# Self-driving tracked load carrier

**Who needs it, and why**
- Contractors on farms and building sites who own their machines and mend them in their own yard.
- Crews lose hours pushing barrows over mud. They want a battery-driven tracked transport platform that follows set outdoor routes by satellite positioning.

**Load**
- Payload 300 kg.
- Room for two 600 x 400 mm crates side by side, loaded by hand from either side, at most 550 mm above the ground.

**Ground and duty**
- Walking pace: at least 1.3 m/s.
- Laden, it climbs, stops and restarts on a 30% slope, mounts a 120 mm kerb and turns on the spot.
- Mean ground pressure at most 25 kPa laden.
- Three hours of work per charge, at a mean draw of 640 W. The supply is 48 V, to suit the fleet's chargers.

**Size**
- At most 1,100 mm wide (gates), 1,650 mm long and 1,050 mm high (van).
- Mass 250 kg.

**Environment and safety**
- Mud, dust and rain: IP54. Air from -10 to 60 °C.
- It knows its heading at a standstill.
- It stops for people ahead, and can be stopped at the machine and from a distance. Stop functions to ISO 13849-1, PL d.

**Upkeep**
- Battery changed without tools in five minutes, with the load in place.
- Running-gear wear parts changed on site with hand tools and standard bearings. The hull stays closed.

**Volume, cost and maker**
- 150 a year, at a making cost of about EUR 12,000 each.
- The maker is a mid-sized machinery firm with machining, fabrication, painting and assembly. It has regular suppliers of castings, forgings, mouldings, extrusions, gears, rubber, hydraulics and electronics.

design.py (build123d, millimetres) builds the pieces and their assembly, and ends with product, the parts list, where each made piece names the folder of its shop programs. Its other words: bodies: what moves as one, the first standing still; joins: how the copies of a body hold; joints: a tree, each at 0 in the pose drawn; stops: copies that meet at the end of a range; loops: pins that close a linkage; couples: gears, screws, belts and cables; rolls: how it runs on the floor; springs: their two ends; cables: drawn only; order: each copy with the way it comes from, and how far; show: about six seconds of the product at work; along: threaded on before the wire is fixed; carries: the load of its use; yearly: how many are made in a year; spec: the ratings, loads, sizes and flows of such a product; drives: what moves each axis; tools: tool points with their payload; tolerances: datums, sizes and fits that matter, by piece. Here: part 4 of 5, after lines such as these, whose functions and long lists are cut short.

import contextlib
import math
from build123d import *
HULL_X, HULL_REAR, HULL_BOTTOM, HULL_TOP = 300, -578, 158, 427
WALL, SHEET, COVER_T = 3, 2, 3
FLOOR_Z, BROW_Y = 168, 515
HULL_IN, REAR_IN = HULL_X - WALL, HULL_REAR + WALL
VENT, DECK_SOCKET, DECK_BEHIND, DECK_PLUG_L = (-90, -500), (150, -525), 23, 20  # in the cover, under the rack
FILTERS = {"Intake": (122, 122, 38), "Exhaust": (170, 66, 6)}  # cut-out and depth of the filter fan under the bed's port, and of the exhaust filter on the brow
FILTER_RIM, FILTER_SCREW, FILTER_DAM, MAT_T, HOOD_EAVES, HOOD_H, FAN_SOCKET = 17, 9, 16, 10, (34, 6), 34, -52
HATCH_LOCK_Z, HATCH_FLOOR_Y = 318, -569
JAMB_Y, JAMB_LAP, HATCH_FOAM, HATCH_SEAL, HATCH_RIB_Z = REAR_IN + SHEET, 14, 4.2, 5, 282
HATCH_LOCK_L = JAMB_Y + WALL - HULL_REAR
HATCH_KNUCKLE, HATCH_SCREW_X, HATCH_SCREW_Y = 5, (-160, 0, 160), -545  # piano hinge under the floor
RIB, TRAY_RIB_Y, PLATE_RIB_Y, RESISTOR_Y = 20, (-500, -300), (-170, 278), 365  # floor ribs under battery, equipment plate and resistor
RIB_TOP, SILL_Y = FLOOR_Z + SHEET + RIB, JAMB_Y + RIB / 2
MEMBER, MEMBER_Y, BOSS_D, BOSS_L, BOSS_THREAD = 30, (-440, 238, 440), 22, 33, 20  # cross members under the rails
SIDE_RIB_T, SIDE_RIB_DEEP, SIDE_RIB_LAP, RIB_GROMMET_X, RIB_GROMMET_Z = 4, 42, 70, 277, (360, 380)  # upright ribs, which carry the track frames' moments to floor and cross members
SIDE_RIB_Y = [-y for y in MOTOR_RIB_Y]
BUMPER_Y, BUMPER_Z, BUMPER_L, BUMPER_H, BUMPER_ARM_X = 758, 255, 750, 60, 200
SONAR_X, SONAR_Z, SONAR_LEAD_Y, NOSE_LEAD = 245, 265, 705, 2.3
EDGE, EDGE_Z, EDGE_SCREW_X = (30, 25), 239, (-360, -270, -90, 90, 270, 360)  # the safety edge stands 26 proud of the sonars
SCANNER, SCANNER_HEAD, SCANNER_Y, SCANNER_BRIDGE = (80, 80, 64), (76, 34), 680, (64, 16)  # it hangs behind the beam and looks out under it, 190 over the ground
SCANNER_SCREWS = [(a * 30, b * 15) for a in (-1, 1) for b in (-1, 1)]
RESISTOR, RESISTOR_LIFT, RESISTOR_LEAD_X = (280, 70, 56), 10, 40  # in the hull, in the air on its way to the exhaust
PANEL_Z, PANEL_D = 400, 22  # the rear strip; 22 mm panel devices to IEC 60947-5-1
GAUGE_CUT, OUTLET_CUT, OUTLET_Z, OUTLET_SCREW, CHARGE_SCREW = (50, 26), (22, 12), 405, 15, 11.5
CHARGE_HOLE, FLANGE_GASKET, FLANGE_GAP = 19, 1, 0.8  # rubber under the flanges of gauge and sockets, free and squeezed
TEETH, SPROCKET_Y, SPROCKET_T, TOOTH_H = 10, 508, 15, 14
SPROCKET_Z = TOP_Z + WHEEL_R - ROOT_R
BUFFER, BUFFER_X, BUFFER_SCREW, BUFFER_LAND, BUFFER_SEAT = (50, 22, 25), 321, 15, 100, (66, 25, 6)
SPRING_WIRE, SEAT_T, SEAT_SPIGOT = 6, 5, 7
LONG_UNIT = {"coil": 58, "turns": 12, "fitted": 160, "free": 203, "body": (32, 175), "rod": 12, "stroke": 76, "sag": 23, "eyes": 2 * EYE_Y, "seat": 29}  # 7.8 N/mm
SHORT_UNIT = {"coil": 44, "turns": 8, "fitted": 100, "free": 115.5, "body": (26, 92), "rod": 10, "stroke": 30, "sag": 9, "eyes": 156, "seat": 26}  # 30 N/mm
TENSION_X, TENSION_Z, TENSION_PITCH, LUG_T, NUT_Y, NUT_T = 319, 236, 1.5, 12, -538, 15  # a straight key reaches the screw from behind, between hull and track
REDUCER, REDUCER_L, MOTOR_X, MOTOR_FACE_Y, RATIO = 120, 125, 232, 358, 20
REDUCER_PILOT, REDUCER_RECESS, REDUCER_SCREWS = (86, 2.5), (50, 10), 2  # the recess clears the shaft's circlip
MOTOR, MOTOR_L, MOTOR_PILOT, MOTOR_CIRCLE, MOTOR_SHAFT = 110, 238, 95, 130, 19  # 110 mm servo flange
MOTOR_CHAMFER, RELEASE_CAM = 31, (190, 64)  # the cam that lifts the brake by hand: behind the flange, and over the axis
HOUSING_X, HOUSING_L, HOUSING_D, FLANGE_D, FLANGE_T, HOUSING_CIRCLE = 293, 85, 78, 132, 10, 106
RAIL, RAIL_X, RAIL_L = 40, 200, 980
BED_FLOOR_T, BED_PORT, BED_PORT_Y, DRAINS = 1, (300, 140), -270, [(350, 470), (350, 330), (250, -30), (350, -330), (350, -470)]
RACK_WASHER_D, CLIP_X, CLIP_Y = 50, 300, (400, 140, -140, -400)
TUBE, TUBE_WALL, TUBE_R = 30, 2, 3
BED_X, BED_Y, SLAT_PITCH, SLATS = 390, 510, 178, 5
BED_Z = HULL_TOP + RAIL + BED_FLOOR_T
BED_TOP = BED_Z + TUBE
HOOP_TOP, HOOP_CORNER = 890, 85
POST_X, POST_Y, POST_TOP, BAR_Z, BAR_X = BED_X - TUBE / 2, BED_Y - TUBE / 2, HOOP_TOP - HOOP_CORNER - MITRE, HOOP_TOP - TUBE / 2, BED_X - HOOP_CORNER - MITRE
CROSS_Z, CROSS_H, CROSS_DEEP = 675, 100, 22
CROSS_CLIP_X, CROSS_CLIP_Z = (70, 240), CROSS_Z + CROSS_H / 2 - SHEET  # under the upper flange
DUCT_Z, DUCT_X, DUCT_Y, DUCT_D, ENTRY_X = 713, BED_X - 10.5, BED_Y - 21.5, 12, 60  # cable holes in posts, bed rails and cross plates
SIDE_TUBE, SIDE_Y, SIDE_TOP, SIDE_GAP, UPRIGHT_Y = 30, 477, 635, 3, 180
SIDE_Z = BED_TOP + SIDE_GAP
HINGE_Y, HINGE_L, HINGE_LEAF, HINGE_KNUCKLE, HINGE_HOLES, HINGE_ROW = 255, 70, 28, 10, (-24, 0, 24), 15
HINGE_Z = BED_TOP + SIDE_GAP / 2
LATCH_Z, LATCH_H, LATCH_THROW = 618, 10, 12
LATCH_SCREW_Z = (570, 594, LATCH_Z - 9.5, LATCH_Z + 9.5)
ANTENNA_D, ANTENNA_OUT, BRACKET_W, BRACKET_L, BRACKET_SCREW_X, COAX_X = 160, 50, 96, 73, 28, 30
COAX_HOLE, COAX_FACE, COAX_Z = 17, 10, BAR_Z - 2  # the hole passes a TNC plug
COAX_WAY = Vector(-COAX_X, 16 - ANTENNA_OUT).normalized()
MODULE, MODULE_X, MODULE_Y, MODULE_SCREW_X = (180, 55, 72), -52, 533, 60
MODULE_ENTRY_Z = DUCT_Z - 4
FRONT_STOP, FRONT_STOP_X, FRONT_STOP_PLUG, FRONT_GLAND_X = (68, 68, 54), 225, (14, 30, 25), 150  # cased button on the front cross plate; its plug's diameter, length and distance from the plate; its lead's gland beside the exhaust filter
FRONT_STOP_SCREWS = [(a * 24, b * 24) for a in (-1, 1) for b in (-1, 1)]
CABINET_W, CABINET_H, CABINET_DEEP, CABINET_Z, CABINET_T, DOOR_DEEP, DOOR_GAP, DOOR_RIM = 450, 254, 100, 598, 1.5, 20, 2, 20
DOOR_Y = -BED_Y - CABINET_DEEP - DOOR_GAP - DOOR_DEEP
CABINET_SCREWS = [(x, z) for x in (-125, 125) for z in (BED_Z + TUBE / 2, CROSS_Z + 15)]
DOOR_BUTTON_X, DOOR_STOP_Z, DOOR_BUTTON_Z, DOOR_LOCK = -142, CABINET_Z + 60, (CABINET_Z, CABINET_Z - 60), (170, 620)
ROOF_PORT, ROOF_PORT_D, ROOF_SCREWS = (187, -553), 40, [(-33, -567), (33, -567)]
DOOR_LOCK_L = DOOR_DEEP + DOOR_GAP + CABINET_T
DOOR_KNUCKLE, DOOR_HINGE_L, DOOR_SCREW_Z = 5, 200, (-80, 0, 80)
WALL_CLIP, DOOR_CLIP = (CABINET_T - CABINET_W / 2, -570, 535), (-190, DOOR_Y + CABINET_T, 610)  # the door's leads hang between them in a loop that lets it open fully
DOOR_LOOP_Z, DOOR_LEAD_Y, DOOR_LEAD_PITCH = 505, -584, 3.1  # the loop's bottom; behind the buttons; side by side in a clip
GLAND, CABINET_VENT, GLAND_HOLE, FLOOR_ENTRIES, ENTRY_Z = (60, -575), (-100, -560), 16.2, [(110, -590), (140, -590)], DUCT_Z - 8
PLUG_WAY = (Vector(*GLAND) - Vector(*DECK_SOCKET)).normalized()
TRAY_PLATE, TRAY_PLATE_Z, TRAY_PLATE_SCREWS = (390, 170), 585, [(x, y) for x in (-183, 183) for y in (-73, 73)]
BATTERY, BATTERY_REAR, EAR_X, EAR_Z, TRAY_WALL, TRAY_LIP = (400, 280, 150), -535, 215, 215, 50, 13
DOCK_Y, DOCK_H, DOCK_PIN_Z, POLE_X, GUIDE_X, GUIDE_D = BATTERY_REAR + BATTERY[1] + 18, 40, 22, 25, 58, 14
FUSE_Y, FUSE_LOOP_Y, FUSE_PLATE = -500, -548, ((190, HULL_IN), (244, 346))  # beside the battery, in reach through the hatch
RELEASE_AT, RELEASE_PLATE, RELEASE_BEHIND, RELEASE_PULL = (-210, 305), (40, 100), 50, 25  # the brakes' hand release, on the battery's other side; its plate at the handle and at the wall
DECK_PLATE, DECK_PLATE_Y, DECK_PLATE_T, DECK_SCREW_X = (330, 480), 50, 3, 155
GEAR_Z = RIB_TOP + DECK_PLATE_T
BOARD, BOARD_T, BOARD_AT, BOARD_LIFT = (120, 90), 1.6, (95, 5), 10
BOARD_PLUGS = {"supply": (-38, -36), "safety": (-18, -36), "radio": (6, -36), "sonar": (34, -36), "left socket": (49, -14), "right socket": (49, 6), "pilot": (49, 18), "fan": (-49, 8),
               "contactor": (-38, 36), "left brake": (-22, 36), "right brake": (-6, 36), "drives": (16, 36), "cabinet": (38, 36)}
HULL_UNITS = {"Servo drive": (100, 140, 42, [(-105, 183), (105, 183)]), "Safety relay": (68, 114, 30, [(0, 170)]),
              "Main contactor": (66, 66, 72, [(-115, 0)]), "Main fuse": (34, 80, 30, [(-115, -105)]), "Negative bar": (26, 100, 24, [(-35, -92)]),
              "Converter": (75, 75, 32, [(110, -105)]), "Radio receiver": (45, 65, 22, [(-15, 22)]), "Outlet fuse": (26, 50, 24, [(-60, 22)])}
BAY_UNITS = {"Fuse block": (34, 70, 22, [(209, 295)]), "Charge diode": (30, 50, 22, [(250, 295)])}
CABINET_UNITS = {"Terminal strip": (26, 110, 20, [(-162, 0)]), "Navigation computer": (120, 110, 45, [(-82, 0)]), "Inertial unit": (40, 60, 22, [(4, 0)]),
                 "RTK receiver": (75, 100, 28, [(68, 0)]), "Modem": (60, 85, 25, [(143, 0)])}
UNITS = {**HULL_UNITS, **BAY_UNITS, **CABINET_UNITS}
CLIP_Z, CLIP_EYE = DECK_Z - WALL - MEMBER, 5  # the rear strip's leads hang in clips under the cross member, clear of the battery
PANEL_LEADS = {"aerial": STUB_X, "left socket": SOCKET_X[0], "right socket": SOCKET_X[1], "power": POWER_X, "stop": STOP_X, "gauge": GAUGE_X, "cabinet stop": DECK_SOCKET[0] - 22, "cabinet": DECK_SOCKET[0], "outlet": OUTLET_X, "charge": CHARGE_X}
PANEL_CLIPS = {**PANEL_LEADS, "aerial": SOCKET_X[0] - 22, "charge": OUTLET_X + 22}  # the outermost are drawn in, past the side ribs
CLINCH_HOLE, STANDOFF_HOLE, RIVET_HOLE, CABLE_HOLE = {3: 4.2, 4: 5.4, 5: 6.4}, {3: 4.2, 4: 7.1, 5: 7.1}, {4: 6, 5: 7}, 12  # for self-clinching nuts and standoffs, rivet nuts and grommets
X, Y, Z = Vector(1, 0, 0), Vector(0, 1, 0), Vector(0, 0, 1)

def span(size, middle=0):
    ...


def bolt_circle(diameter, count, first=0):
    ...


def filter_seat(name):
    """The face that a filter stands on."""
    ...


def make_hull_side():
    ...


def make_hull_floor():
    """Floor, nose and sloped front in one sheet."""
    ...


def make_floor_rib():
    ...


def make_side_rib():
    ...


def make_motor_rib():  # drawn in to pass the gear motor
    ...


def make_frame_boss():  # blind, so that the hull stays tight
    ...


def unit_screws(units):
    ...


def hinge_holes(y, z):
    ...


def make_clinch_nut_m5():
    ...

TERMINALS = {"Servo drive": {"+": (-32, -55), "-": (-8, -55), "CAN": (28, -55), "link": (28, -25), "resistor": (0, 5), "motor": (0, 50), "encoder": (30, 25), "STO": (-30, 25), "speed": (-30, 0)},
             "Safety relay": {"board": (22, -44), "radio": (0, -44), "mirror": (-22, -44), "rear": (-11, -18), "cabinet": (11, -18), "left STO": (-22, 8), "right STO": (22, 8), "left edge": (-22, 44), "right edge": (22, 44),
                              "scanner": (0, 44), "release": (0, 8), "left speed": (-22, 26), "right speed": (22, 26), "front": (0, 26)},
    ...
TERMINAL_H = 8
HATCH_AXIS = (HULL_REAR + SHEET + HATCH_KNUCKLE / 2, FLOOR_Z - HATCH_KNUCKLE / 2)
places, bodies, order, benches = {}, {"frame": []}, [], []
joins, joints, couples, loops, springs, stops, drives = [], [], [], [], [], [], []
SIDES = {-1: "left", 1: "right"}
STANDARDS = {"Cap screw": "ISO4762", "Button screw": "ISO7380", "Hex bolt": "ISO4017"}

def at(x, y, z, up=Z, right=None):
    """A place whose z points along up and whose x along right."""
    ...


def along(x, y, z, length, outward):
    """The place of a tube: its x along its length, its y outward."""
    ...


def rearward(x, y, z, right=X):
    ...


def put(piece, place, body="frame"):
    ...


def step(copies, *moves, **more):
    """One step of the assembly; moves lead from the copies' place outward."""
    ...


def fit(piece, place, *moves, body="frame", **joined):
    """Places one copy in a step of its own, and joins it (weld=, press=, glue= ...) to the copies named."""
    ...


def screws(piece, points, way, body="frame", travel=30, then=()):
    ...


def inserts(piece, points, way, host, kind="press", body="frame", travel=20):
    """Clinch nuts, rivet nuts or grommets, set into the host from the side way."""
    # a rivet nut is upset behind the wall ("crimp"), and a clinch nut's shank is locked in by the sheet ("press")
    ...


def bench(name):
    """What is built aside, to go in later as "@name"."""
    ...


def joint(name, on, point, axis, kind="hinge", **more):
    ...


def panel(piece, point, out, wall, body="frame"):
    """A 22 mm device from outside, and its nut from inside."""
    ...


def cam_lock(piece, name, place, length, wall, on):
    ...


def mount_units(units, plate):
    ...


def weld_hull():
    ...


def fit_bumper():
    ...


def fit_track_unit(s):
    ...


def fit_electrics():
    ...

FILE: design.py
def fit_rack():
    z = BED_Z + TUBE / 2
    with bench("rack") as group:
        rails = {s: fit("Bed side rail", along(s * POST_X, 0, z, -s * Y, s * X), s * X * 50) for s in SIDES}
        ends = {e: fit("Bed end rail", along(0, e * POST_Y, z, e * X, e * Y), e * Y * 50, weld=rails.values()) for e in (-1, 1)}
        slats = [fit("Bed slat", at(0, (k - SLATS // 2) * SLAT_PITCH, z, Z, X), Z * 50, weld=rails.values()) for k in range(SLATS)]
        floor = fit("Bed floor", Pos(0, 0, BED_Z - BED_FLOOR_T), -Z * 30, weld=[*slats, *rails.values(), *ends.values()])
        hoops = {}
        for e in (-1, 1):
            posts = {s: fit("Hoop post", along(s * POST_X, e * POST_Y, (BED_TOP + POST_TOP) / 2, Z, s * X), Z * 50, weld=[rails[s], ends[e]]) for s in SIDES}
            cross = fit("Front cross plate" if e > 0 else "Rear cross plate", at(0, e * BED_Y, CROSS_Z, -e * Y, e * X), e * Y * 50, weld=posts.values())
            corners = [fit("Hoop corner", along(s * (POST_X + BAR_X) / 2, e * POST_Y, (POST_TOP + BAR_Z) / 2, (Z - s * X).normalized(), (Z + s * X).normalized()), Z * 50, weld=posts[s]) for s in SIDES]
            hoops[e] = posts, cross, fit("Hoop bar", along(0, e * POST_Y, BAR_Z, -e * X, Z), Z * 50, weld=corners)
        fit("Module shelf", at(MODULE_X, BED_Y, CROSS_Z + CROSS_H / 2 + SHEET, -Z, -X), Y * 50, weld=cross)
        inserts("Clinch nut M5", [(x, SHEET - BED_Y, z) for x, z in CABINET_SCREWS[1::2]], Y, hoops[-1][1], travel=40)
        inserts("Rivet nut M5", [(x, -BED_Y, z) for x, z in CABINET_SCREWS[::2]], -Y, ends[-1], "crimp")
        inserts("Tube grommet", [(-ENTRY_X, BED_Y - SHEET, MODULE_ENTRY_Z)], -Y, cross, "snap", travel=40)
        for e, (posts, _, bar) in hoops.items():
            inserts("Rivet nut M5", [(s * BRACKET_SCREW_X, e * BED_Y, BAR_Z - 2) for s in SIDES], e * Y, bar, "crimp")
            for s, post in posts.items():
                inserts("Rivet nut M4", [(s * BED_X, e * POST_Y, z) for z in LATCH_SCREW_Z], s * X, post, "crimp")
                inserts("Tube grommet", [(s * (BED_X - TUBE), e * POST_Y, DUCT_Z)], -s * X, post, "snap")
        for s, rail in rails.items():
            inserts("Rivet nut M5", [(s * x, y, z) for y, x, z in hinge_holes(BED_X, HINGE_Z - HINGE_ROW)], s * X, rail, "crimp")
        for x in CROSS_CLIP_X:
            fit("Cable clip", at(x, POST_Y + 1.5, CROSS_CLIP_Z, -Z, Y), -Y * 40, glue=cross)
        fit("Duct sleeve", at(DUCT_X, DUCT_Y, HULL_TOP + RAIL, -Z), -Z * 50, glue=rails[1])
        for y in CLIP_Y:
            fit("Cable clip", at(CLIP_X, y, HULL_TOP + RAIL, -Z, X), -Z * 20, glue=floor)
    for s in SIDES:
        fit("Bed support", at(s * RAIL_X, 0, HULL_TOP + RAIL / 2, Z, Y), Z * 50)
    step([group], Z * 100)
    screws("Rack washer", [(s * RAIL_X, y, BED_Z) for s in SIDES for y in MEMBER_Y], Z, travel=100)
    screws("Cap screw M8x60", [(s * RAIL_X, y, BED_Z + WALL) for s in SIDES for y in MEMBER_Y], Z, travel=100)
    for e in (-1, 1):
        fit("Antenna bracket", at(0, e * BED_Y, HOOP_TOP, -Z, -e * X), e * Y * 50)
        inserts("Hoop grommet", [(0, e * (BED_Y + SHEET), COAX_Z)], e * Y, hoops[e][2], "snap", travel=80)
        screws("Button screw M5x10", [(s * BRACKET_SCREW_X, e * (BED_Y + SHEET), BAR_Z - 2) for s in SIDES], e * Y, travel=80)
        seat = at(0, e * (BED_Y + ANTENNA_OUT), HOOP_TOP, Z, e * X)
        step([put("Antenna base", seat), put("Antenna dome", seat)], Z * 50)
        fit("Antenna bolt", seat * at(0, 0, -SHEET, -Z), -Z * 40)
        fit("Antenna plug", seat * at(COAX_X, 0, COAX_FACE, Z, COAX_WAY), -Z * 40)
    seat = Pos(MODULE_X, MODULE_Y, CROSS_Z + CROSS_H / 2 + SHEET)
    step([put("Ranging module", seat), put("Ranging module lid", seat)], Z * 12, Y * 100)
    screws("Button screw M4x10", [(MODULE_X + s * MODULE_SCREW_X, MODULE_Y, CROSS_Z + CROSS_H / 2) for s in SIDES], -Z)
    seat = at(FRONT_STOP_X, BED_Y, CROSS_Z, Y, -X)
    step([put("Front stop case", seat), put("Front stop button", seat)], Y * 60)
    screws("Button screw M4x10", [(FRONT_STOP_X + x, BED_Y - SHEET, CROSS_Z + z) for x, z in FRONT_STOP_SCREWS], -Y, travel=60, then=[Z * 300])
    return rails


def fit_drop_side(s, bed_rail):
    out, name, x, middle = s * X, f"{SIDES[s]} drop side", s * (BED_X - SIDE_TUBE / 2), (SIDE_Z + SIDE_TOP) / 2
    buffers = [fit("Side buffer", at(s * POST_X, e * (SIDE_Y - 80), BED_TOP, -Z), Z * 20, glue=bed_rail) for e in (-1, 1)]
    with bench(name) as group:
        bottom = fit("Side bottom rail", along(x, 0, SIDE_Z + SIDE_TUBE / 2, -s * Y, -Z), body=name)
        bars = [fit("Side upright", along(x, e * UPRIGHT_Y, middle, Z, out), Z * 50, body=name, weld=bottom) for e in (-1, 1)]
        bars += [fit("Side stile", along(x, e * (SIDE_Y - SIDE_TUBE / 2), middle, Z, e * Y), Z * 50, body=name, weld=bottom) for e in (-1, 1)]
        top = fit("Side top rail", along(x, 0, SIDE_TOP - SIDE_TUBE / 2, Y, Z), Z * 50, body=name, weld=bars)
        fit("Side handle", Pos(x, 0, SIDE_TOP), Z * 50, body=name, weld=top)
        for e, stile in zip((-1, 1), bars[2:]):
            fit("Latch keeper", at(s * BED_X, e * (SIDE_Y - 6) - s * WALL / 2, LATCH_Z, s * Y, Z), out * 30, body=name, weld=stile)
        inserts("Rivet nut M5", [(s * BED_X, y, z) for y, _, z in hinge_holes(0, HINGE_Z + HINGE_ROW)], out, bottom, "crimp", name)
    step([group], out * 100)
    latches = []
    for e in (-1, 1):
        pin = at(s * (BED_X + HINGE_KNUCKLE / 2), e * HINGE_Y, HINGE_Z, s * Y, Z)
        step([put("Side hinge base", pin), put("Side hinge leaf", pin, name)], out * 30)
        for row, body in ((-HINGE_ROW, "frame"), (HINGE_ROW, name)):
            screws("Hinge screw", [(s * (BED_X + 2), e * HINGE_Y + y, HINGE_Z + row) for y in HINGE_HOLES], out, body)
        latches.append(latch := f"{SIDES[s]} {'front' if e > 0 else 'rear'} latch")
        seat = (s * BED_X, e * POST_Y, LATCH_Z)
        step(pair := [put("Side latch", at(*seat, out, s * Y)), put("Side latch bolt", at(*seat, out, -e * Y), latch)], e * Y * LATCH_THROW, out * 30)
        screws("Button screw M4x8", [(s * (BED_X + 2), e * POST_Y, z) for z in LATCH_SCREW_Z[:2]], out)
        screws("Button screw M4x16", [(s * (BED_X + LATCH_H), e * POST_Y, z) for z in LATCH_SCREW_Z[2:]], out)
        joint(latch, "frame", seat, e * Y, "slide", range=[0, LATCH_THROW], holds_by=pair)
    joint(name, "frame", (s * (BED_X + HINGE_KNUCKLE / 2), 0, HINGE_Z), s * Y, range=[0, 150], after={latch: LATCH_THROW for latch in latches}, holds_by="hand")  # shut, the latches hold it
    stops.append({"joint": name, "at": 0, "between": [bottom, buffers[0]]})


def fit_cabinet():
    back, (bottom, roof), name = rearward(0, -BED_Y, CABINET_Z), span(CABINET_H, CABINET_Z), "cabinet door"
    with bench("cabinet") as group:
        case = fit("Cabinet body", back)
        inserts("Clinch nut M3", [(CABINET_T - CABINET_W / 2, -BED_Y - CABINET_DEEP + 8, CABINET_Z + z) for z in DOOR_SCREW_Z], X, case)
        inserts("Clinch nut M3", [(x, y, roof - CABINET_T) for x, y in ROOF_SCREWS], -Z, case)
        rim = fit("Cabinet frame", back * Pos(0, 0, CABINET_DEEP - CABINET_T), -Y * 30, weld=case)
        for x, z in TRAY_PLATE_SCREWS:
            fit("Cabinet standoff", rearward(x, -BED_Y, TRAY_PLATE_Z + z), Y * 20, press=case)
        fit("Door gasket", back * Pos(0, 0, CABINET_DEEP), -Y * 30, glue=rim)
        fit("Modem aerial", Pos(*ROOF_PORT, roof), Z * 30, snap=case)
        screws("Button screw M3x6, sealed with thread lock", [(x, y, roof) for x, y in ROOF_SCREWS], Z)  # they close the fixing points for a beacon
        fit("Cable gland", Pos(*GLAND, bottom + CABINET_T), Z * 40, -Y * 100)
        fit("Gland nut", at(*GLAND, bottom, -Z), -Z * 30)
        fit("Vent", at(*CABINET_VENT, bottom, -Z), -Z * 30)
        fit("Gland nut", Pos(*CABINET_VENT, bottom + CABINET_T), Z * 30, -Y * 100)
        inserts("Floor grommet", [(*spot, bottom) for spot in FLOOR_ENTRIES], -Z, case, "snap")
        fit("Cable clip", at(*WALL_CLIP, X, Y), X * 30, -Y * 100, glue=case)
    step([group], -Y * 20, Z * 20, -Y * 150)
    inserts("Cabinet grommet", [(-ENTRY_X, -BED_Y - CABINET_T, ENTRY_Z)], -Y, "Rear cross plate-1", "snap", travel=120)
    for x, z in CABINET_SCREWS:
        fit("Sealing washer", rearward(x, -BED_Y - CABINET_T, z), -Y * 20, Z * (CABINET_Z - z), -Y * 120)
    screws("Button screw M5x8", [(x, -BED_Y - CABINET_T - 1, z) for x, z in CABINET_SCREWS[1::2]], -Y, travel=120)
    screws("Hex bolt M5x10", [(x, -BED_Y - CABINET_T - 1, z) for x, z in CABINET_SCREWS[::2]], -Y, travel=70, then=[Z * 25, -Y * 80])
    with bench("navigation") as group:
        plate = fit("Cabinet plate", rearward(0, -BED_Y - 10, TRAY_PLATE_Z))
        inserts("Clinch nut M4", [(x, -BED_Y - 10, TRAY_PLATE_Z + z) for x, z in unit_screws(CABINET_UNITS)], Y, plate)
        mount_units(CABINET_UNITS, rearward(0, -BED_Y - 10 - DECK_PLATE_T, TRAY_PLATE_Z))
    step([group], -Y * 120)
    screws("Button screw M4x8", [(x, -BED_Y - 10 - DECK_PLATE_T, TRAY_PLATE_Z + z) for x, z in TRAY_PLATE_SCREWS], -Y, travel=120)
    pin = at(-(CABINET_W + DOOR_KNUCKLE) / 2, -BED_Y - CABINET_DEEP - DOOR_GAP / 2, CABINET_Z, -Z, -Y)
    with bench(name) as group:
        door = fit("Cabinet door", at(0, DOOR_Y, CABINET_Z, Y, -X), body=name)
        fit("Cabinet frame", rearward(0, DOOR_Y + DOOR_DEEP, CABINET_Z), Y * 30, body=name, weld=door)
        step([put("Door hinge base", pin), leaf := put("Door hinge leaf", pin, name)], -X * 30)
        joins.append([leaf, door, "weld"])
        fit("Cable clip", at(*DOOR_CLIP, Y, X), Y * 40, body=name, glue=door)
        for piece, z in zip(("Stop button", "Metal button", "Metal button"), (DOOR_STOP_Z, *DOOR_BUTTON_Z)):
            panel(piece, (DOOR_BUTTON_X, DOOR_Y, z), -Y, CABINET_T, name)
        cam_lock("Door lock", "door lock", rearward(DOOR_LOCK[0], DOOR_Y, DOOR_LOCK[1]), DOOR_LOCK_L, CABINET_T, name)
    step([group], -X * 12, -Y * 100)
    screws("Button screw M3x6", [(-CABINET_W / 2 - 1, -BED_Y - CABINET_DEEP + 8, CABINET_Z + z) for z in DOOR_SCREW_Z], -X)
    joint(name, "frame", pin.position, -Z, range=[0, 180], after={"door lock": 90}, holds_by="hand")


def fit_battery(jamb):
    name = "hatch"
    fit("Hatch gasket", rearward(0, JAMB_Y, 0), -Y * 30, glue=jamb)
    fit("Battery", Pos(0, BATTERY_REAR, RIB_TOP + SHEET), -Y * 400)
    screws("Thumb screw", [(s * EAR_X, BATTERY_REAR - 3, EAR_Z) for s in SIDES], -Y, travel=80)
    with bench(name) as group:
        hatch = fit("Hatch", rearward(0, HULL_REAR + SHEET, 0), body=name)
        fit("Hatch rib", at(0, HULL_REAR + SHEET + RIB / 2, HATCH_RIB_Z, Z, X), Y * 30, body=name, weld=hatch)
        step([put("Hatch hinge base", at(0, *HATCH_AXIS, -X, Y)), leaf := put("Hatch hinge leaf", at(0, *HATCH_AXIS, X, -Z), name)], Y * 30)
        joins.append([leaf, hatch, "weld"])
        cam_lock("Hatch lock", "hatch lock", rearward(0, HULL_REAR, HATCH_LOCK_Z, Z), HATCH_LOCK_L, SHEET, name)
    step([group], -Z * 20, -Y * 100)
    screws("Button screw M5x8", [(x, HATCH_SCREW_Y, FLOOR_Z - 1) for x in HATCH_SCREW_X], -Z)
    joint(name, "frame", (0, *HATCH_AXIS), X, range=[0, 148], after={"hatch lock": 90}, holds_by="hand")  # open, its edge rests on the ground


hatch_jamb = weld_hull()
wheel_discs = {s: fit_track_unit(s) for s in SIDES}
fit_bumper()
fit_electrics()
for side_sign, rail_copy in fit_rack().items():
    fit_drop_side(side_sign, rail_copy)
fit_cabinet()
fit_battery(hatch_jamb)

# ---------------------------------------------------------------- harness
# Rails
#   48 V, 70 A, and 205 A for 5 s at both motors' peak: battery (120 A, 240 A for 10 s), socket, 150 A fuse, 200 A contactor; 25 mm2, then 10 mm2 to each servo drive, back through the negative bar.
#   48 V, 50 A: from the main fuse's link to the fuse block behind the hatch; from there converter (10 A) and charge gauge (2 A), and through the diode the charge socket (25 A), whose poles are dead.
#   48 V, 30 A: from the contactor's stud by 10 mm2 to the 40 A outlet fuse beside it; by 6 mm2 through the side ribs' grommets to the fuse block (30 A) and the power outlet, which goes dead with the drives.
#   24 V, 5 A: converter, which the power button switches; controller board and its fuse; from there safety relay with the scanner, fan, deck socket, plug and the cabinet's lead.
#   24 V, 0.5 A: the service sockets, behind their own resettable fuse and diode. 3.3 V, 0.2 A: made on the controller board.
#   5 V, 2 A: from the navigation computer's USB ports, 0.9 A each at most, to RTK receiver, modem, inertial unit and ranging module.
# Loads and inputs
#   Motors (40 A rated, 110 A peak): their servo drive, 3 x 6 mm2. Encoders: their servo drive, shielded lead.
#   Braking: a descent charges the battery (1.5 kW laden on 30%; the charger stops at 90%, which leaves room for 300 m of height).
#     The resistor, one half on each drive with its thermal switch in the same lead, takes stops and what the battery refuses; the board then holds a descent to 200 W, which is 0.2 m/s laden on 30%.
#   Stop circuit: two pulsed channels of the safety relay, each through a contact of the rear button, the cabinet's button, the front button, the radio receiver and the brake release.
#     The relay feeds both drives' STO inputs and the board's SAFE rail, and starts from the remote control only if the contactor's mirror contact is closed.
#   Guards: the scanner's two safe outputs and the safety edge have inputs of their own; the relay reads speed and direction of each track from its drive's encoder output.
#     The scanner's field is 1.3 m wide and reaches 1 m past the edge. Laden, a stop from 1.5 m/s takes 0.4 m, and 0.6 m down 30%, with 0.13 s of dead time; clamp diodes on the board drop the brakes fast.
#     Reversing, and docking with the field drawn in, are held to 0.15 m/s, from which the edge stops the machine in 12 of its 30 mm.
#     A tripped guard bars only forward travel: while the remote's two-channel hold-to-run key is pressed, the relay gives SAFE back for reversing at that speed.
#     With the key up, the relay takes SAFE away as soon as a track runs backwards, unless the other runs forwards about as fast, for a turn on the spot.
#   Brake release: a handle behind the hatch lifts both brakes through Bowden cables, without power, so that the machine can be pushed or towed while it is held; let go, it springs back.
#   Brakes (24 V, 0.6 A each) and contactor coil (24 V, 0.3 A): board outputs on the SAFE rail. The board keeps them off while the charge plug bridges the socket's pilot poles.
#   Servo drives and service sockets: CAN from the board. Ultrasonic sensors: its sonar plug. Fan (24 V, 0.4 A): its fan plug.
#   Plugs at the board, by their ways: JST VH 2 supply; XH 2 coils, 3 safety relay, 4 service sockets, 5 cabinet, 6 sonars; PH 2 fan, 3 pilot, 4 radio, 5 drives.
#   The cover's leads end in plugs under it, with loops that let it rise 200.
#   Navigation computer: terminal strip (24 V, CAN). RTK receiver, modem, inertial unit, ranging module, door buttons: the computer.
#   Antennas: RTK receiver, coax inside the hoops; the front one and the module's lead run on in clips under the bed. Roof aerial: modem.
#     These three leads come made up, with 7 mm snap-on plugs at the cabinet's end; draw cords lie in the hoops, and the slit grommets go on afterwards.
cables = []

def lead(d, colour, *points, bend=3.3):
    """A cable through corner points, (x, y, z) or (x, y, z, body), each corner rounded to so many diameters."""
    corners, through = [Vector(p[:3]) for p in points], []
    for k, (point, corner) in enumerate(zip(points, corners)):
        body = point[3] if len(point) > 3 else "frame"
        come, go = corner - corners[max(k - 1, 0)], corners[min(k + 1, len(corners) - 1)] - corner
        if 0 < k < len(corners) - 1:
            room = min(come.length * (0.98 if k == 1 else 0.49), go.length * (0.98 if k == len(corners) - 2 else 0.49))
            leg = min(max(bend * d * math.tan(math.radians(come.get_angle(go)) / 2), d), room)
            through += [[body, list(corner + way.normalized() * leg * sign), list(way.normalized())] for way, sign in ((come, -1), (go, 1))]
        else:
            through.append([body, list(corner), list((come + go).normalized())])
    cables.append({"d": d, "finish": colour + " rubber", "through": through})


def terminal(unit, key, copy=0):
    _, _, height, spots = UNITS[unit]
    x, y = (a + b for a, b in zip(spots[copy], TERMINALS[unit][key]))
    if unit in BAY_UNITS:
        return x, FUSE_Y - height - TERMINAL_H, y
    return (x, y, GEAR_Z + height + TERMINAL_H) if unit in HULL_UNITS else (x, -BED_Y - 10 - DECK_PLATE_T - height - TERMINAL_H, TRAY_PLATE_Z + y)


def plug(key):
    return BOARD_AT[0] + BOARD_PLUGS[key][0], BOARD_AT[1] + BOARD_PLUGS[key][1], RIB_TOP + BOARD_LIFT + BOARD_T


def arch(d, colour, start, end, z):
    lead(d, colour, start, (*start[:2], z), (*end[:2], z), end)


def from_panel(d, colour, key, behind, end, z, height=PANEL_Z, aside=0):
    """From a device in the rear strip, through its clip under the cross member, and over the battery."""
    start, x, eye = PANEL_LEADS[key] + aside, PANEL_CLIPS[key] + aside, CLIP_Z - CLIP_EYE
    lead(d, colour, (start, HULL_REAR + behind, height), (start, -522, height), (x, -480, eye), (x, -400, eye), (x, -260, z), (*end[:2], z), end)


def in_cabinet(d, colour, start, end, y):
    lead(d, colour, start, (start[0], y, start[2]), (end[0], y, end[2]), end)


def from_fuses(d, colour, key, x, end, z):
    """From the fuse block, round the outside of its plate's top, and forward beside the battery, past the side ribs."""
    start = terminal("Fuse block", key)
    lead(d, colour, start, (start[0], FUSE_LOOP_Y, start[2]), (x, FUSE_LOOP_Y, z - 30), (x, FUSE_LOOP_Y, z), (x, SIDE_RIB_Y[0] + 30, z), (*end[:2], z), end)


def to_fuses(d, key, behind, height, end):
    """The plus lead of a device in the rear strip."""
    x = PANEL_LEADS[key] - 2.2
    lead(d, "red", (x, HULL_REAR + behind, height), (x, FUSE_LOOP_Y + 2, height), (x, FUSE_LOOP_Y + 2, height - 35), (end[0], FUSE_LOOP_Y + 2, height - 50), (end[0], FUSE_LOOP_Y + 2, end[2]), end)


def wire_hull():
    pole = lambda s: (s * POLE_X, DOCK_Y + 6, RIB_TOP + SHEET + DOCK_H + TERMINAL_H)
    negative, safety = terminal("Negative bar", "small"), lambda key: terminal("Safety relay", key)
    arch(10, "red", pole(-1), terminal("Main fuse", "in"), 278)
    arch(10, "black", pole(1), terminal("Negative bar", "in"), 290)
    arch(10, "red", terminal("Main fuse", "out"), terminal("Main contactor", "in"), 316)
    for k, (s, side) in enumerate(SIDES.items()):
        socket = lambda behind: (s * MOTOR_X, MOTOR_FACE_Y - behind, SPROCKET_Z + 70)
        arch(7, "red", terminal("Main contactor", "out"), terminal("Servo drive", "+", k), 302 + 8 * k)
        arch(7, "black", terminal("Negative bar", side), terminal("Servo drive", "-", k), 316 - 40 * k)
        arch(11, "orange", terminal("Servo drive", "motor", k), socket(120), 374)
        arch(6, "green", terminal("Servo drive", "encoder", k), socket(215), 356)
        arch(5, "black", plug(side + " brake"), socket(165), 366)
        arch(4, "yellow", safety(side + " STO"), terminal("Servo drive", "STO", k), 266)
        arch(4, "yellow", safety(side + " speed"), terminal("Servo drive", "speed", k), 258)
        end, x, z = terminal("Servo drive", "resistor", k), s * RESISTOR_LEAD_X, RIB_TOP + RESISTOR_LIFT + RESISTOR[2] / 2
        lead(7, "white", (x, RESISTOR_Y - RESISTOR[1] / 2 - 4, z), (x, 300, z), (s * 60, 272, 296), (*end[:2], 296), end)
        (x, z), ribs, top = RELEASE_AT, RIB_GROMMET_Z[k], (s * MOTOR_X, MOTOR_FACE_Y - RELEASE_CAM[0], SPROCKET_Z + RELEASE_CAM[1])
        lead(5, "black", (x, FUSE_Y + RELEASE_BEHIND, z + 5 * s), (x, -400, z + 5 * s), (-RIB_GROMMET_X, -300, ribs), (-RIB_GROMMET_X, -150, ribs), (top[0], 70, 400), (*top[:2], 400), top, bend=10)  # Bowden cable
        for e, colour, start, end, z in ((1, "black", (BUMPER_Y - 26, SONAR_Z), plug("sonar"), 328), (-1, "yellow", (BUMPER_Y + 2, EDGE_Z + 1), safety(side + " edge"), 320)):
            x, height = s * BUMPER_ARM_X, BUMPER_Z + e * NOSE_LEAD
            lead(4, colour, (s * SONAR_X, *start), (s * SONAR_X, SONAR_LEAD_Y, height), (x, SONAR_LEAD_Y, height), (x, 584, height), (s * 100, 584, z), (s * 14, 500, z), (s * 14, 260 if e < 0 else 60, z), (*end[:2], z), end)
        from_panel(4, "grey", side + " socket", 22, plug(side + " socket"), 356 + 5 * k)
    from_fuses(6, "red", "feed", RIB_GROMMET_X, terminal("Main fuse", "aux"), RIB_GROMMET_Z[0])
    from_fuses(5, "red", "switched", RIB_GROMMET_X, terminal("Outlet fuse", "out"), RIB_GROMMET_Z[1])
    from_fuses(3, "red", "converter", 234, terminal("Converter", "+"), 352)
    arch(7, "red", terminal("Main contactor", "out"), terminal("Outlet fuse", "in"), 297)
    end = safety("scanner")
    lead(6, "yellow", (0, SCANNER_Y - SCANNER[1] / 2 - 4, BUMPER_Z), (0, 560, BUMPER_Z), (0, 490, 330), (*end[:2], 330), end)
    start, end = (FRONT_STOP_X, BED_Y + FRONT_STOP_PLUG[2]), safety("front")
    through_gland = [tuple(filter_seat("Exhaust").from_local_coords((FRONT_GLAND_X, 0, z))) for z in (55, -35)]
    lead(5, "yellow", (*start, CROSS_Z - FRONT_STOP[1] / 2 - FRONT_STOP_PLUG[1]), (*start, 560), *through_gland, (*end[:2], 345), end)
    (x, z), end = RELEASE_AT, safety("release")
    lead(3, "yellow", (x + 6, FUSE_Y + RELEASE_BEHIND, z), (x + 6, -230, z), (-165, -150, 340), (*end[:2], 340), end)
    in_cabinet(4, "red", terminal("Charge diode", "out"), terminal("Fuse block", "charge"), FUSE_LOOP_Y + 4)
    arch(3, "black", negative, terminal("Converter", "-"), 249)
    arch(6, "black", terminal("Converter", "out"), plug("supply"), 262)
    arch(4, "black", plug("contactor"), terminal("Main contactor", "coil"), 290)
    arch(4, "yellow", terminal("Main contactor", "mirror"), safety("mirror"), 288)
    arch(4, "yellow", safety("board"), plug("safety"), 252)
    arch(4, "yellow", terminal("Radio receiver", "relays"), safety("radio"), 247)
    arch(4, "grey", plug("drives"), terminal("Servo drive", "CAN", 1), 262)
    arch(4, "grey", terminal("Servo drive", "link", 1), terminal("Servo drive", "CAN", 0), 284)
    arch(4, "grey", terminal("Radio receiver", "data"), plug("radio"), 244)
    (x, y, z), end = (places["Fan plug"][0] * Pos(0, 0, -11)).position, plug("fan")
    lead(3, "black", (x, y, z), (x, y, 348), (x, -120, 348), (x + 32, -120, 345), (x + 32, -235, 345), (x + 67, -235, 340), (*end[:2], 320), end)
    from_panel(3, "black", "aerial", 12, terminal("Radio receiver", "aerial"), 352)
    from_panel(4, "grey", "power", 38, terminal("Converter", "enable"), 360)
    from_panel(4, "yellow", "stop", 38, safety("rear"), 365)
    from_panel(3, "grey", "charge", 16 - FLANGE_GAP, plug("pilot"), 378, aside=-2.2)
    for key, d, behind, height, z, end in (("gauge", 2, 20, PANEL_Z, 352, terminal("Fuse block", "gauge")), ("outlet", 4, 18, OUTLET_Z, 367, terminal("Fuse block", "outlet")), ("charge", 4, 16, PANEL_Z, 374, terminal("Charge diode", "in"))):
        to_fuses(d, key, behind - FLANGE_GAP, height - 3, end)
        from_panel(d, "black", key, behind - FLANGE_GAP, negative, z, height, 2.2)
    eye, strip, outlet = CLIP_Z - CLIP_EYE, terminal("Terminal strip", "hull"), Vector(*DECK_SOCKET, HULL_TOP + 19) + PLUG_WAY * 26
    for d, colour, key, aside, end, z in ((5, "black", "cabinet", 2, plug("cabinet"), 360), (4, "yellow", "cabinet stop", -3, safety("cabinet"), 371)):
        x, pin, low = PANEL_LEADS[key], (DECK_SOCKET[0] + aside, DECK_SOCKET[1]), 361 - aside
        lead(d, colour, end, (*end[:2], z), (x, -260, z), (x, -400, eye), (x, -480, eye), (x - 40, -480, low), (20 - 4 * aside, -480, low),
             (20 - 4 * aside, pin[1], low), (*pin, low), (*pin, HULL_TOP - DECK_BEHIND - DECK_PLUG_L))
    lead(6.5, "black", tuple(outlet), (*GLAND, outlet.Z), (*GLAND, 520), (-90, -584, 515), (strip[0], -578, strip[2]), strip)


def wire_rack():
    def from_antenna(e):
        ferrule = (Vector(COAX_X, BED_Y + ANTENNA_OUT) + COAX_WAY * 14) * e
        return [(ferrule.X, ferrule.Y, COAX_Z), (0, e * (BED_Y + 16), COAX_Z), (0, e * POST_Y, COAX_Z), (e * BAR_X, e * POST_Y, BAR_Z), (e * POST_X, e * POST_Y, POST_TOP)]

    def under_floor(side, entry, end):
        """Down the right front post, through the sleeve and the clips, and up into the cabinet."""
        floor, x, y = HULL_TOP + RAIL, CLIP_X - side * 1.8, DUCT_Y + side * 1.8
        return [(DUCT_X, y, DUCT_Z - 40), (DUCT_X, y, floor - 14), (x, y - 40, floor - CLIP_EYE), (x, -460, floor - CLIP_EYE), (x - 30, entry[1] + 50, floor - 15), (*entry, floor - 15),
                (*entry, end[2] - 25), (end[0], entry[1] - 6, end[2]), end]

    end = terminal("RTK receiver", "rear")
    lead(3, "black", *from_antenna(-1), (-POST_X - 1, -POST_Y, DUCT_Z), (-300, -POST_Y, DUCT_Z), (-ENTRY_X - 40, 4 - POST_Y, ENTRY_Z), (-ENTRY_X, 4 - POST_Y, ENTRY_Z), (-ENTRY_X, -590, ENTRY_Z), (end[0], -590, end[2]), end)
    lead(3, "black", *from_antenna(1), *under_floor(1, FLOOR_ENTRIES[1], terminal("RTK receiver", "front")))
    module = [(-ENTRY_X, MODULE_Y, CROSS_Z + CROSS_H / 2 - 6), (-ENTRY_X, MODULE_Y, MODULE_ENTRY_Z), (-ENTRY_X, POST_Y + 2, MODULE_ENTRY_Z),
              (CROSS_CLIP_X[0] - 40, POST_Y + 2, CROSS_CLIP_Z - CLIP_EYE), (CROSS_CLIP_X[1] + 20, POST_Y + 2, CROSS_CLIP_Z - CLIP_EYE), (330, POST_Y, DUCT_Z), (POST_X, POST_Y, DUCT_Z)]
    lead(3, "black", *module, *under_floor(-1, FLOOR_ENTRIES[0], terminal("Navigation computer", "module")))


def wire_cabinet():
    computer = lambda key: terminal("Navigation computer", key)
    in_cabinet(4, "grey", terminal("Terminal strip", "computer"), computer("hull"), -591)
    in_cabinet(4, "grey", computer("RTK"), terminal("RTK receiver", "data"), -592)
    in_cabinet(4, "blue", computer("modem"), terminal("Modem", "data"), -600)
    in_cabinet(3, "grey", computer("IMU"), terminal("Inertial unit", "data"), -590)
    start = terminal("Modem", "aerial")
    lead(3, "black", start, (start[0], -575, start[2]), (*ROOF_PORT, 680), (*ROOF_PORT, CABINET_Z + CABINET_H / 2 - 16))
    for key, z, side in zip(("stop", "upper", "lower"), (DOOR_STOP_Z, *DOOR_BUTTON_Z), (1, 0, -1)):
        start, aside = terminal("Terminal strip", key), side * DOOR_LEAD_PITCH
        wall, door = (WALL_CLIP[0] + CLIP_EYE, WALL_CLIP[1] + aside), (DOOR_CLIP[0] + aside, DOOR_CLIP[1] + CLIP_EYE)
        low, top = DOOR_LOOP_Z - aside, max(z, DOOR_CLIP[2] + 24)
        drop = [(door[0], DOOR_LEAD_Y, z)] if z < top else []
        on_door = [(*door, low), (*door, top), (door[0], DOOR_LEAD_Y, top), *drop, (DOOR_BUTTON_X, DOOR_LEAD_Y, z), (DOOR_BUTTON_X, DOOR_Y + 38, z)]
        lead(3, "yellow" if key == "stop" else "grey", start, (start[0], wall[1], start[2]), (*wall, start[2]), (*wall, low), *[(*point, "cabinet door") for point in on_door])


wire_hull()
wire_rack()
wire_cabinet()

# ---------------------------------------------------------------- bill of materials

S235, S355, PAINT, ZINC, COATED = "mild steel S235", "structural steel S355", "black paint", "zinc steel", "black zinc flake paint"


def made(material, finish, *names, **more):
    return {name: {"folder": name.lower().replace(" ", "_"), "material": material, "finish": finish, **more} for name in names}


def bought(what, material, finish, grams=None, **more):
    return {"bought": what, "material": material, "finish": finish, **({"grams": grams} if grams else {}), **more}


def thread(male, d, pitch, start, end):
    return {"male": male, "d": d, "pitch": pitch, "from": list(start), "to": list(end)}


def panel_thread(length=14):
    return [thread(True, PANEL_D, 1, (0, 0, 0), (0, 0, -length))]


def spindle_thread(length):
    return [thread(False, 5, 0.8, (0, 0, 0.1 - length - WALL), (0, 0, 7.6 - length - WALL))]


def damper_parts(name, unit, grams):
    what, (d, length) = DAMPER_NAME.format(length=unit["eyes"] + unit["sag"], **unit), unit["body"]
    return {name + " body": bought(what, STEEL, PAINT, grams[0], threads=[thread(True, d, 1.5, (0, 0, 15), (0, 0, length - 15))]),
            name + " rod": bought(what, STEEL, "blackened steel", grams[1]),
            name + " collar": bought(what, ALUMINIUM, "black anodised", grams[2], threads=[thread(False, d, 1.5, (0, 0, 0), (0, 0, SEAT_T + SEAT_SPIGOT))])}


def fasteners():
    return {name: {"bought": f"{STANDARDS[kind]} {size}", "finish": COATED} for name in places for kind, _, size in [name.split(",")[0].rpartition(" ")] if kind in STANDARDS}


REDUCER_NAME = "right-angle planetary reducer 20:1, size 120, 30 mm hollow shaft, 260 N m"
MOTOR_NAME = "brushless servo motor 48 V 1500 W 3000 rpm 4.8 N m, 110 flange, with 24 V brake 8 N m, its cable-worked hand release, and 2500-line encoder"
HATCH_LOCK_NAME = "quarter-turn cam lock 22 mm with detent and a low lockable wing, IP65"
DAMPER_NAME = "sealed hydraulic shock absorber, {length} between its lined 10 mm eyes, {stroke} stroke, with rod wiper, end stops, and a seat and collar for a {coil} mm coil"
SCANNER_NAME = "outdoor safety laser scanner (LiDAR) 24 V 5 W, PL d, 3 m protective field, two safe outputs, 70 ms, IP65"
RELEASE_NAME = "spring-return pull handle 22 mm, 25 stroke, with two Bowden cables, a switch of 2 NC 24 V and a separate 4 m pull cord"
FRONT_STOP_NAME = "emergency stop button in a case 68 x 68 x 54, 2 NC, 24 V 3 A, IP65, with M12 socket and plug"
WHEEL_BEARING_NAME = "sealed ball bearing 6004-2RS 20 x 42 x 12"
STOUT_NAME = "sealed ball bearing 6905-2RS 25 x 42 x 9"
STEEL, STAINLESS, ALUMINIUM = "steel C45", "stainless steel 304", "aluminium 6061-T6"
reducer_threads = [thread(False, 10, 1.5, (x, y, 0), (x, y, -20)) for x, y in bolt_circle(HOUSING_CIRCLE, 4, 45)]
reducer_threads += [thread(False, 6, 1, (x, y, 0), (x, y, -12)) for x, y in bolt_circle(HOUSING_CIRCLE, REDUCER_SCREWS)]
reducer_threads += [thread(False, 8, 1.25, (x, y, z), (x, y + 16, z)) for x, u in bolt_circle(MOTOR_CIRCLE, 4, 45) for y, z in [(MOTOR_FACE_Y - SPROCKET_Y, MOTOR_X - HULL_IN + u)]]
hood_thread = thread(False, 5, 0.8, (0, 0, HOOD_H - 2), (0, 0, HOOD_H - 11))
pieces = {
    **made(S235, PAINT, "Hull floor", "Hull side", "Rear wall", "Hatch jamb", "Deck frame", "Floor rib", "Cross member", "Rack boss", "Battery tray", "Bumper foot", "Bumper arm", "Bumper beam", "Fuse plate",
           "Jamb spacer", "Hatch", "Hatch rib", "Rack washer", "Latch keeper", "Frame boss", "Tension lug", "Pivot tube", "Plate standoff",
           "Side rib", "Motor rib", "Release plate", "Scanner bridge", "Spring shelf", "Rebound peg",
           "Bed side rail", "Bed end rail", "Bed slat", "Bed floor", "Hoop post", "Hoop corner", "Hoop bar", "Front cross plate", "Rear cross plate", "Module shelf", "Antenna bracket",
           "Side bottom rail", "Side top rail", "Side stile", "Side upright", "Side handle", "Cabinet body", "Cabinet frame", "Cabinet door", "Outer plate"),
    **made(S235, PAINT, "Slider nut", threads=[thread(False, 10, TENSION_PITCH, (0, 0, 0), (0, 0, NUT_T))]),
    **made(S355, PAINT, "Track frame", "Idler slider", "Leg rib", "Buffer seat", "Carrier axle", "Inner arm", "Outer arm", "Arm bridge", "Spring lever", "Inner lever", "Eye pin", "Spring post"),
    **made("alloy steel 42CrMo4", PAINT, "Wheel axle", "End axle", "Idler axle", "Pivot shaft"),
    **made(S355, ZINC, "End washer", "Fillet ring"),
    **made("wear steel 450 HB", PAINT, "Sprocket"),
    **made(STEEL, "black zinc flake", "Sprocket hub"),
    **made(S235, "steel", "Bearing sleeve"),
    **made("alloy steel 42CrMo4", "blackened steel", "Drive shaft"),
    **made(ALUMINIUM, "black anodised", "Bearing housing", "Wheel hub"),
    **made("aluminium 6063-T6", "aluminium", "Bed support"),
    **made("aluminium 5052-H32", "aluminium", "Equipment plate", "Cabinet plate"),
    **made("aluminium 5052-H32", PAINT, "Top cover"),
    **made("phosphor bronze", "bronze", "Pivot bush"),
    **made("spring steel", PAINT, "Bogie spring", "Arm spring"),
    **made("PA6-GF30", "black plastic", "Wheel disc"),
    **made("foam", "black foam", "Cover gasket", "Hatch gasket", "Door gasket"),
    **made("FR4", "green", "Controller board"),
    **fasteners(),
    "Hinge screw, thread lock": {"bought": "ISO7380 M5x10", "finish": "stainless steel"},
    "Cap screw M10x90, fully threaded": bought("socket head cap screw DIN 912 M10 x 90, 10.9, threaded to the head", "bolt steel 23MnB4", COATED, threads=[thread(True, 10, TENSION_PITCH, (0, 0, -3), (0, 0, -90))]),
    "Tension lock nut": {"bought": "ISO7040 M10", "finish": COATED},
    "Clamp washer": {"bought": "ISO7089 M10", "finish": COATED},
    "Plate screw": bought("flanged button screw ISO 7380-2 M6 x 12, 10.9, with a nylon patch", "bolt steel 23MnB4", COATED, threads=[thread(True, 6, 1, (0, 0, 0), (0, 0, -12))]),
    "Plate washer": bought("small washer ISO 7092 20, 21 x 34 x 3", S235, COATED),
    "Pivot washer": bought("hardened support washer DIN 988 SS 25 x 35 x 2", "spring steel", COATED),
    "Pivot seal": {"bought": "ORING 25x2", "material": "rubber NBR"},
    "Pivot circlip": bought("circlip DIN 471 25 x 1.2", "spring steel", "blackened steel", flexible=True),
    "Grease nipple": bought("drive-in grease nipple DIN 71412 A, 6 mm shank", "free-cutting steel 11SMnPb30", ZINC),
    "Thumb screw": bought("captive knurled thumb screw M5 x 8, with a nylon patch", STAINLESS, "stainless steel", threads=[thread(True, 5, 0.8, (0, 0, 0), (0, 0, -8))]),
    "Eye clip": {"bought": "DIN6799 8"},
    **{f"Clinch nut M{d}": {"bought": f"CLINCH M{d}"} for d in CLINCH_HOLE},
    **{f"Rivet nut M{d}": bought(f"flush rivet nut M{d}", "cold-heading steel C10C", ZINC, set=True, threads=[thread(False, d, pitch, (0, 0, 0), (0, 0, -d - 4))]) for d, pitch in ((4, 0.7), (5, 0.8))},
    "Board standoff": {"bought": "STANDOFF M3x10"},
    "Cover standoff": {"bought": "STANDOFF M5x5"},
    "Aerial nut": {"bought": "ISO4035 M8x1"},
    "Boss ring": {"bought": "ORING 13x2", "material": "rubber EPDM"},
    "Sealing washer": bought("bonded sealing washer M5, 10 x 1, steel with an NBR lip", S235, ZINC),
    "Cabinet standoff": {"bought": "STANDOFF M4x10"},
    "Side buffer": {"bought": "FOOT 12x3"},
    "Cable gland": {"bought": "GLAND M16", "finish": "black plastic"},
    "Wheel bearing inner": bought(WHEEL_BEARING_NAME, "bearing steel 100Cr6", "blackened steel", 24),
    "Wheel bearing outer": bought(WHEEL_BEARING_NAME, "bearing steel 100Cr6", "blackened steel", 45),
    "Stout bearing inner": bought(STOUT_NAME, "bearing steel 100Cr6", "blackened steel", 15),
    "Stout bearing outer": bought(STOUT_NAME, "bearing steel 100Cr6", "blackened steel", 27),
    "Drive bearing inner": bought("sealed ball bearing 6007-2RS 35 x 62 x 14", "bearing steel 100Cr6", "steel", 55),
    "Drive bearing outer": bought("sealed ball bearing 6007-2RS 35 x 62 x 14", "bearing steel 100Cr6", "steel", 100),
    "Shaft seal": bought("double-lip shaft seal DIN 3760 AS 42 x 62 x 7", "rubber NBR", "black rubber", 18),
    "Wheel circlip": bought("circlip DIN 471 20 x 1.2", "spring steel", "blackened steel", flexible=True),
    "Disc ring": bought("snap ring for shafts SW 48 x 1.5", "spring steel", "blackened steel", flexible=True),
    "Shaft circlip": bought("circlip DIN 471 35 x 1.5", "spring steel", "blackened steel", flexible=True),
    "Split pin": bought("split pin ISO 1234 4 x 32", S235, "blackened steel", set=True),
    "Reducer key": bought("parallel key DIN 6885 A 8 x 7 x 70", STEEL, "steel"),
    "Sprocket key": bought("parallel key DIN 6885 A 10 x 8 x 56", STEEL, "steel"),
    "Bump stop": bought("buffer block 50 x 22 x 25, polyurethane rubber 90 Shore A, bonded to a steel plate with two M6 bosses", "rubber PU", "black rubber", 52,
                        threads=[thread(False, 6, 1, (s * BUFFER_SCREW, 0, 0), (s * BUFFER_SCREW, 0, -8)) for s in SIDES]),
    **damper_parts("Damper", LONG_UNIT, (500, 300, 40)),
    **damper_parts("Arm damper", SHORT_UNIT, (170, 90, 20)),
    "Track": bought("steel-cored rubber track 150 x 60 x 48 links", "rubber NR", "black rubber", 15000),
    "Reducer housing": bought(REDUCER_NAME, ALUMINIUM, "grey paint", 7000, threads=reducer_threads),
    "Reducer output": bought(REDUCER_NAME, STEEL, "steel", 700),
    "Reducer input": bought(REDUCER_NAME, STEEL, "steel", 600),
    "Motor": bought(MOTOR_NAME, ALUMINIUM, PAINT, 5400),
    "Motor shaft": bought(MOTOR_NAME, STEEL, "steel", 1500),
    "Battery": bought("lithium-ion battery pack 48 V 60 Ah, in a closed case, with protection board (BMS, 120 A, 240 A for 10 s, charge 60 A), thermistors, isolating switch and shrouded sockets", ALUMINIUM, "#28323c paint", 27000),
    "Battery socket": bought("blind-mate battery connector 2 x 200 A, with pins that float by 1 mm and two tapered steel guide pins", "PBT-GF30 V0", "grey plastic", 320),
    "Servo drive": bought("servo drive 48 V 50 A (120 A peak), CAN, with precharge, brake chopper, input for its resistor's thermal switch, encoder output and two-channel STO", ALUMINIUM, "dark grey paint", 700),
    "Braking resistor": bought("twin braking resistor 2 x 1 ohm, 2 x 100 W (3 kW for 1 s), with thermal switches, in a slotted guard", ALUMINIUM, "aluminium", 1100),
    "Safety relay": bought("programmable safety relay 24 V 3 W, PL d: pulsed stop channels, inputs for safety edge, scanner and hold-to-run, speed and direction monitor for two axes, monitored start, 3 contacts of 6 A",
                           "PA6 V0", "yellow plastic", 300),
    "Safety scanner": bought(SCANNER_NAME, ALUMINIUM, PAINT, 700, threads=[thread(False, 5, 0.8, (*spot, 0), (*spot, -10)) for spot in SCANNER_SCREWS]),
    "Safety scanner window": bought(SCANNER_NAME, "PC", "black plastic", 100),
    "Brake release": bought(RELEASE_NAME, STAINLESS, "stainless steel", 110, threads=panel_thread()),
    "Brake release handle": bought(RELEASE_NAME, STAINLESS, "red paint", 60),
    "Safety edge": bought("safety edge 30 x 25 x 750 on a tapped rail, 24 V, with two leads, IP65", "rubber EPDM", "black rubber", 440, threads=[thread(False, 5, 0.8, (x, 0, 0), (x, 0, 8)) for x in EDGE_SCREW_X]),
    "Fuse block": bought("covered block of four blade fuses 58 V: 30 A, 25 A, 10 A and 2 A", "PBT-GF30 V0", "black plastic", 70),
    "Charge diode": bought("ideal blocking diode 80 V 30 A, potted", ALUMINIUM, "aluminium", 60),
    "Filter fan": bought("roof filter fan 24 V 9 W, 100 m3/h, with thermostat, finger guard and M8 socket, IP54 under its hood", "ABS", "black plastic", 300,
                         threads=[hood_thread, thread(True, 8, 1, (FAN_SOCKET, FAN_SOCKET, -FILTERS["Intake"][2] - 7), (FAN_SOCKET, FAN_SOCKET, -FILTERS["Intake"][2]))]),
    "Fan plug": bought("keyed plug M8, 3 poles, 3 A, moulded on its lead", "PA6", "black plastic", 6, threads=[thread(False, 8, 1, (0, 0, 0), (0, 0, 5))]),
    "Exhaust filter": bought("exhaust filter frame, IP54 under its hood", "ABS", "black plastic", 80, threads=[hood_thread]),
    **{f"{name} hood": bought(f"rain hood for a filter in a {width} x {length} cut-out", "ASA", "black plastic") for name, (width, length, _) in FILTERS.items()},
    **{f"{name} mat": bought(f"washable filter mat G3, {width - 2} x {length - 2} x {MAT_T}", "foam", "black foam") for name, (width, length, _) in FILTERS.items()},
    "Main contactor": bought("sealed DC contactor 200 A, coil 24 V 7 W, with mirror contact", "PBT-GF30 V0", "black plastic", 430),
    "Main fuse": bought("fuse 150 A 80 V in a covered holder, with a 50 A link for the fuse block", "PBT-GF30 V0", "red plastic", 130),
    "Outlet fuse": bought("bolt-down fuse 40 A 58 V in a covered holder", "PBT-GF30 V0", "black plastic", 45),
    "Negative bar": bought("covered bus bar, four studs, 250 A", "PBT-GF30 V0", "black plastic", 140),
    "Converter": bought("DC-DC converter 48 V to 24 V 10 A, with remote on/off", ALUMINIUM, "aluminium", 300),
    "Radio receiver": bought("remote control receiver 24 V, with two stop relays, two hold-to-run relays and a start relay", "ABS", "grey plastic", 70),
    "Radio aerial": bought("stub aerial 433 MHz, M8 bulkhead", "ABS", "black plastic", 12, threads=[thread(True, 8, 1, (0, 0, 0), (0, 0, -12))]),
    "Terminal strip": bought("terminal strip, 12 ways, 15 A", "PA6 V0", "grey plastic", 70),
    "Navigation computer": bought("fanless navigation computer 24 V 25 W", ALUMINIUM, "dark grey paint", 850),
    "RTK receiver": bought("dual-antenna RTK GNSS receiver 5 V 3 W", ALUMINIUM, "aluminium", 210),
    "Modem": bought("4G modem 5 V 4 W", ALUMINIUM, "blue paint", 150),
    "Inertial unit": bought("inertial measurement unit 5 V 0.5 W", ALUMINIUM, "red paint", 90),
    "Antenna base": bought("RTK GNSS survey antenna, 160 mm, 5/8-11 thread, TNC socket", ALUMINIUM, "dark grey paint", 270,
                           threads=[thread(False, 15.9, 2.31, (0, 0, 0), (0, 0, 20)), thread(True, 11, 0.91, (COAX_X, 0, COAX_FACE), (COAX_X, 0, COAX_FACE + 6))]),
    "Antenna dome": bought("RTK GNSS survey antenna, 160 mm, 5/8-11 thread, TNC socket", "ASA", "white plastic", 130),
    "Antenna plug": bought("angled TNC plug, crimped on its lead", "brass C360", "black chrome", 20, threads=[thread(False, 11, 0.91, (0, 0, 0), (0, 0, 5))]),
    "Antenna bolt": bought("hexagon bolt 5/8-11 x 3/4, with a nylon patch", STAINLESS, COATED, threads=[thread(True, 15.9, 2.31, (0, 0, 0), (0, 0, -19))]),
    "Ranging module": bought("UWB ranging module 5 V 2 W, USB", "ASA", "#35557d plastic", 260, threads=[thread(False, 4, 0.7, (s * MODULE_SCREW_X, 0, 0), (s * MODULE_SCREW_X, 0, 9)) for s in SIDES]),
    "Ranging module lid": bought("UWB ranging module 5 V 2 W, USB", "ASA", "#8a8f98 plastic", 60),
    "Ultrasonic sensor": bought("ultrasonic range sensor 24 V, M22, IP67", "PBT-GF30", "black plastic", 35, threads=panel_thread()),
    "Stop button": bought("emergency stop button 22 mm, 2 NC, 24 V 5 A, IP65", "PC", "#a8242c plastic", 45, threads=panel_thread()),
    "Front stop case": bought(FRONT_STOP_NAME, "PC", "yellow plastic", 160, threads=[thread(False, 4, 0.7, (*spot, 0), (*spot, 9)) for spot in FRONT_STOP_SCREWS]),
    "Front stop button": bought(FRONT_STOP_NAME, "PC", "#a8242c plastic", 20),
    "Metal button": bought("latching push button 22 mm, 24 V 3 A, IP65", STAINLESS, "stainless steel", 35, threads=panel_thread()),
    "Capped socket": bought("service socket 22 mm, 4 poles, with tethered cap, IP67", "PA6", "black plastic", 25, threads=panel_thread()),
    "Panel nut": bought("panel nut M22 x 1", "brass C360", "nickel", threads=[thread(False, PANEL_D, 1, (0, 0, 0), (0, 0, 3.5))]),
    "Gland nut": bought("gland lock nut M16 x 1.5", "PA6", "black plastic", threads=[thread(False, 16, 1.5, (0, 0, 0), (0, 0, 5))]),
    "Charge gauge": bought("battery gauge 48 V, snap-in, for a 50 x 26 cut-out, sealed front", "ABS", "black plastic", 25),
    "Power outlet": bought("panel socket XT90E 48 V 40 A, with dust cap", "PA6", "#c8901c plastic", 20),
    "Charge socket": bought("flanged circular socket, size 20, 2 poles of 25 A and 2 pilot poles", "zinc", "chrome", 35, threads=[thread(True, 20, 1, (0, 0, 16), (0, 0, 4))]),
    "Charge plug": bought("circular plug, size 20, 2 poles of 25 A and 2 pilot poles, with a moulded boot", "zinc", "chrome", 60, threads=[thread(False, 20, 1, (0, 0, 8), (0, 0, 16))]),
    "Charge plug boot": bought("circular plug, size 20, 2 poles of 25 A and 2 pilot poles, with a moulded boot", "rubber CR", "black rubber", 25),
    "Hatch lock": bought(HATCH_LOCK_NAME, "zinc", PAINT, threads=panel_thread(HATCH_LOCK_L - 0.2)),
    "Hatch lock spindle": bought(HATCH_LOCK_NAME, "zinc", PAINT, threads=spindle_thread(HATCH_LOCK_L)),
    "Lock tongue": bought("ramped cam for a quarter-turn lock, 8 mm square, 46 long", S235, ZINC),
    "Door lock": bought("flush quarter-turn cabinet lock 22 mm with detent, oval plate, IP65", "zinc", "chrome", threads=panel_thread(DOOR_LOCK_L - 0.2)),
    "Door lock spindle": bought("flush quarter-turn cabinet lock 22 mm with detent, oval plate, IP65", "zinc", "chrome", threads=spindle_thread(DOOR_LOCK_L)),
    "Side hinge base": bought("butt hinge 70 x 56", STAINLESS, "stainless steel"),
    "Side hinge leaf": bought("butt hinge 70 x 56", STAINLESS, "stainless steel"),
    "Door hinge base": bought("piano hinge 200 x 28", S235, PAINT),
    "Door hinge leaf": bought("piano hinge 200 x 28", S235, PAINT),
    "Hatch hinge base": bought("piano hinge 400, leaves 36 and 14", S235, PAINT),
    "Hatch hinge leaf": bought("piano hinge 400, leaves 36 and 14", S235, PAINT),
    "Side latch": bought("spring bolt latch with detent, 12 mm throw", STAINLESS, PAINT),
    "Side latch bolt": bought("spring bolt latch with detent, 12 mm throw", STAINLESS, "blackened steel"),
    "Modem aerial": bought("flush 4G aerial, potted in a sealing grommet for a 40 mm hole", "rubber EPDM", "black rubber", 30),
    **{f"{name} gasket": bought(f"flange gasket for the {device}, 1 mm", "rubber EPDM", "black rubber") for name, device in (("Gauge", "battery gauge"), ("Outlet", "XT90E socket"), ("Socket", "size 20 socket"), ("Intake", "filter fan"), ("Exhaust", "exhaust filter"))},
    "Vent": bought("membrane vent plug M16 x 1.5, IP67", "PA6", "black plastic", 5, threads=[thread(True, 16, 1.5, (0, 0, 0), (0, 0, -8))]),
    "Deck socket": bought("keyed bulkhead coupler 22 mm, 10 poles, 5 A, IP67", "PA6", "black plastic", 25,
                          threads=[*panel_thread(), thread(True, 18, 1, (0, 0, 12), (0, 0, 4)), thread(True, 19, 1, (0, 0, -DECK_BEHIND), (0, 0, -15))]),
    "Deck plug": bought("keyed plug, 10 poles, 5 A, crimped on its leads", "PA6", "black plastic", 20, threads=[thread(False, 19, 1, (0, 0, 0), (0, 0, 7))]),
    "Cabinet plug": bought("angled plug, 10 poles, 5 A, IP67, moulded on its lead", "PA6", "black plastic", 25, threads=[thread(False, 18, 1, (0, 0, 4), (0, 0, 12))]),
    "Cable clip": bought("self-adhesive cable clip 19 x 19, for a 10 x 7 bundle", "PA6", "black plastic"),
    "Duct sleeve": bought("slit shoulder bush 10.4 x 12 x 35, as a cable sleeve", "PA6", "black plastic"),
    **{f"{name} grommet": bought(f"slit sealing grommet IP65 for a 12 mm hole in a {wall} mm wall, cables 3 to 5", "rubber EPDM", "black rubber") for name, wall in (("Nose", 2), ("Floor", 1.5), ("Cabinet", 3.5))},
    **{f"{name} grommet": bought(f"slit cable grommet for a 12 mm hole in a {wall} mm wall", "rubber EPDM", "black rubber") for name, wall in (("Tube", 2), ("Hoop", 4), ("Rib", SIDE_RIB_T))},
}


def copies(name, piece):
    return [place * piece for place in places[name]]


if __name__ == "__main__":
    assembly = Compound(children=[
        places["Hull floor"][0] * make_hull_floor(),  # Hull floor-1
        *copies("Clinch nut M5", make_clinch_nut_m5()),  # Clinch nut M5
        *copies("Hull side", make_hull_side()),  # Hull side
        *copies("Floor rib", make_floor_rib()),  # Floor rib
        *copies("Frame boss", make_frame_boss()),  # Frame boss
        *copies("Side rib", make_side_rib()),  # Side rib
        *copies("Motor rib", make_motor_rib()),  # Motor rib
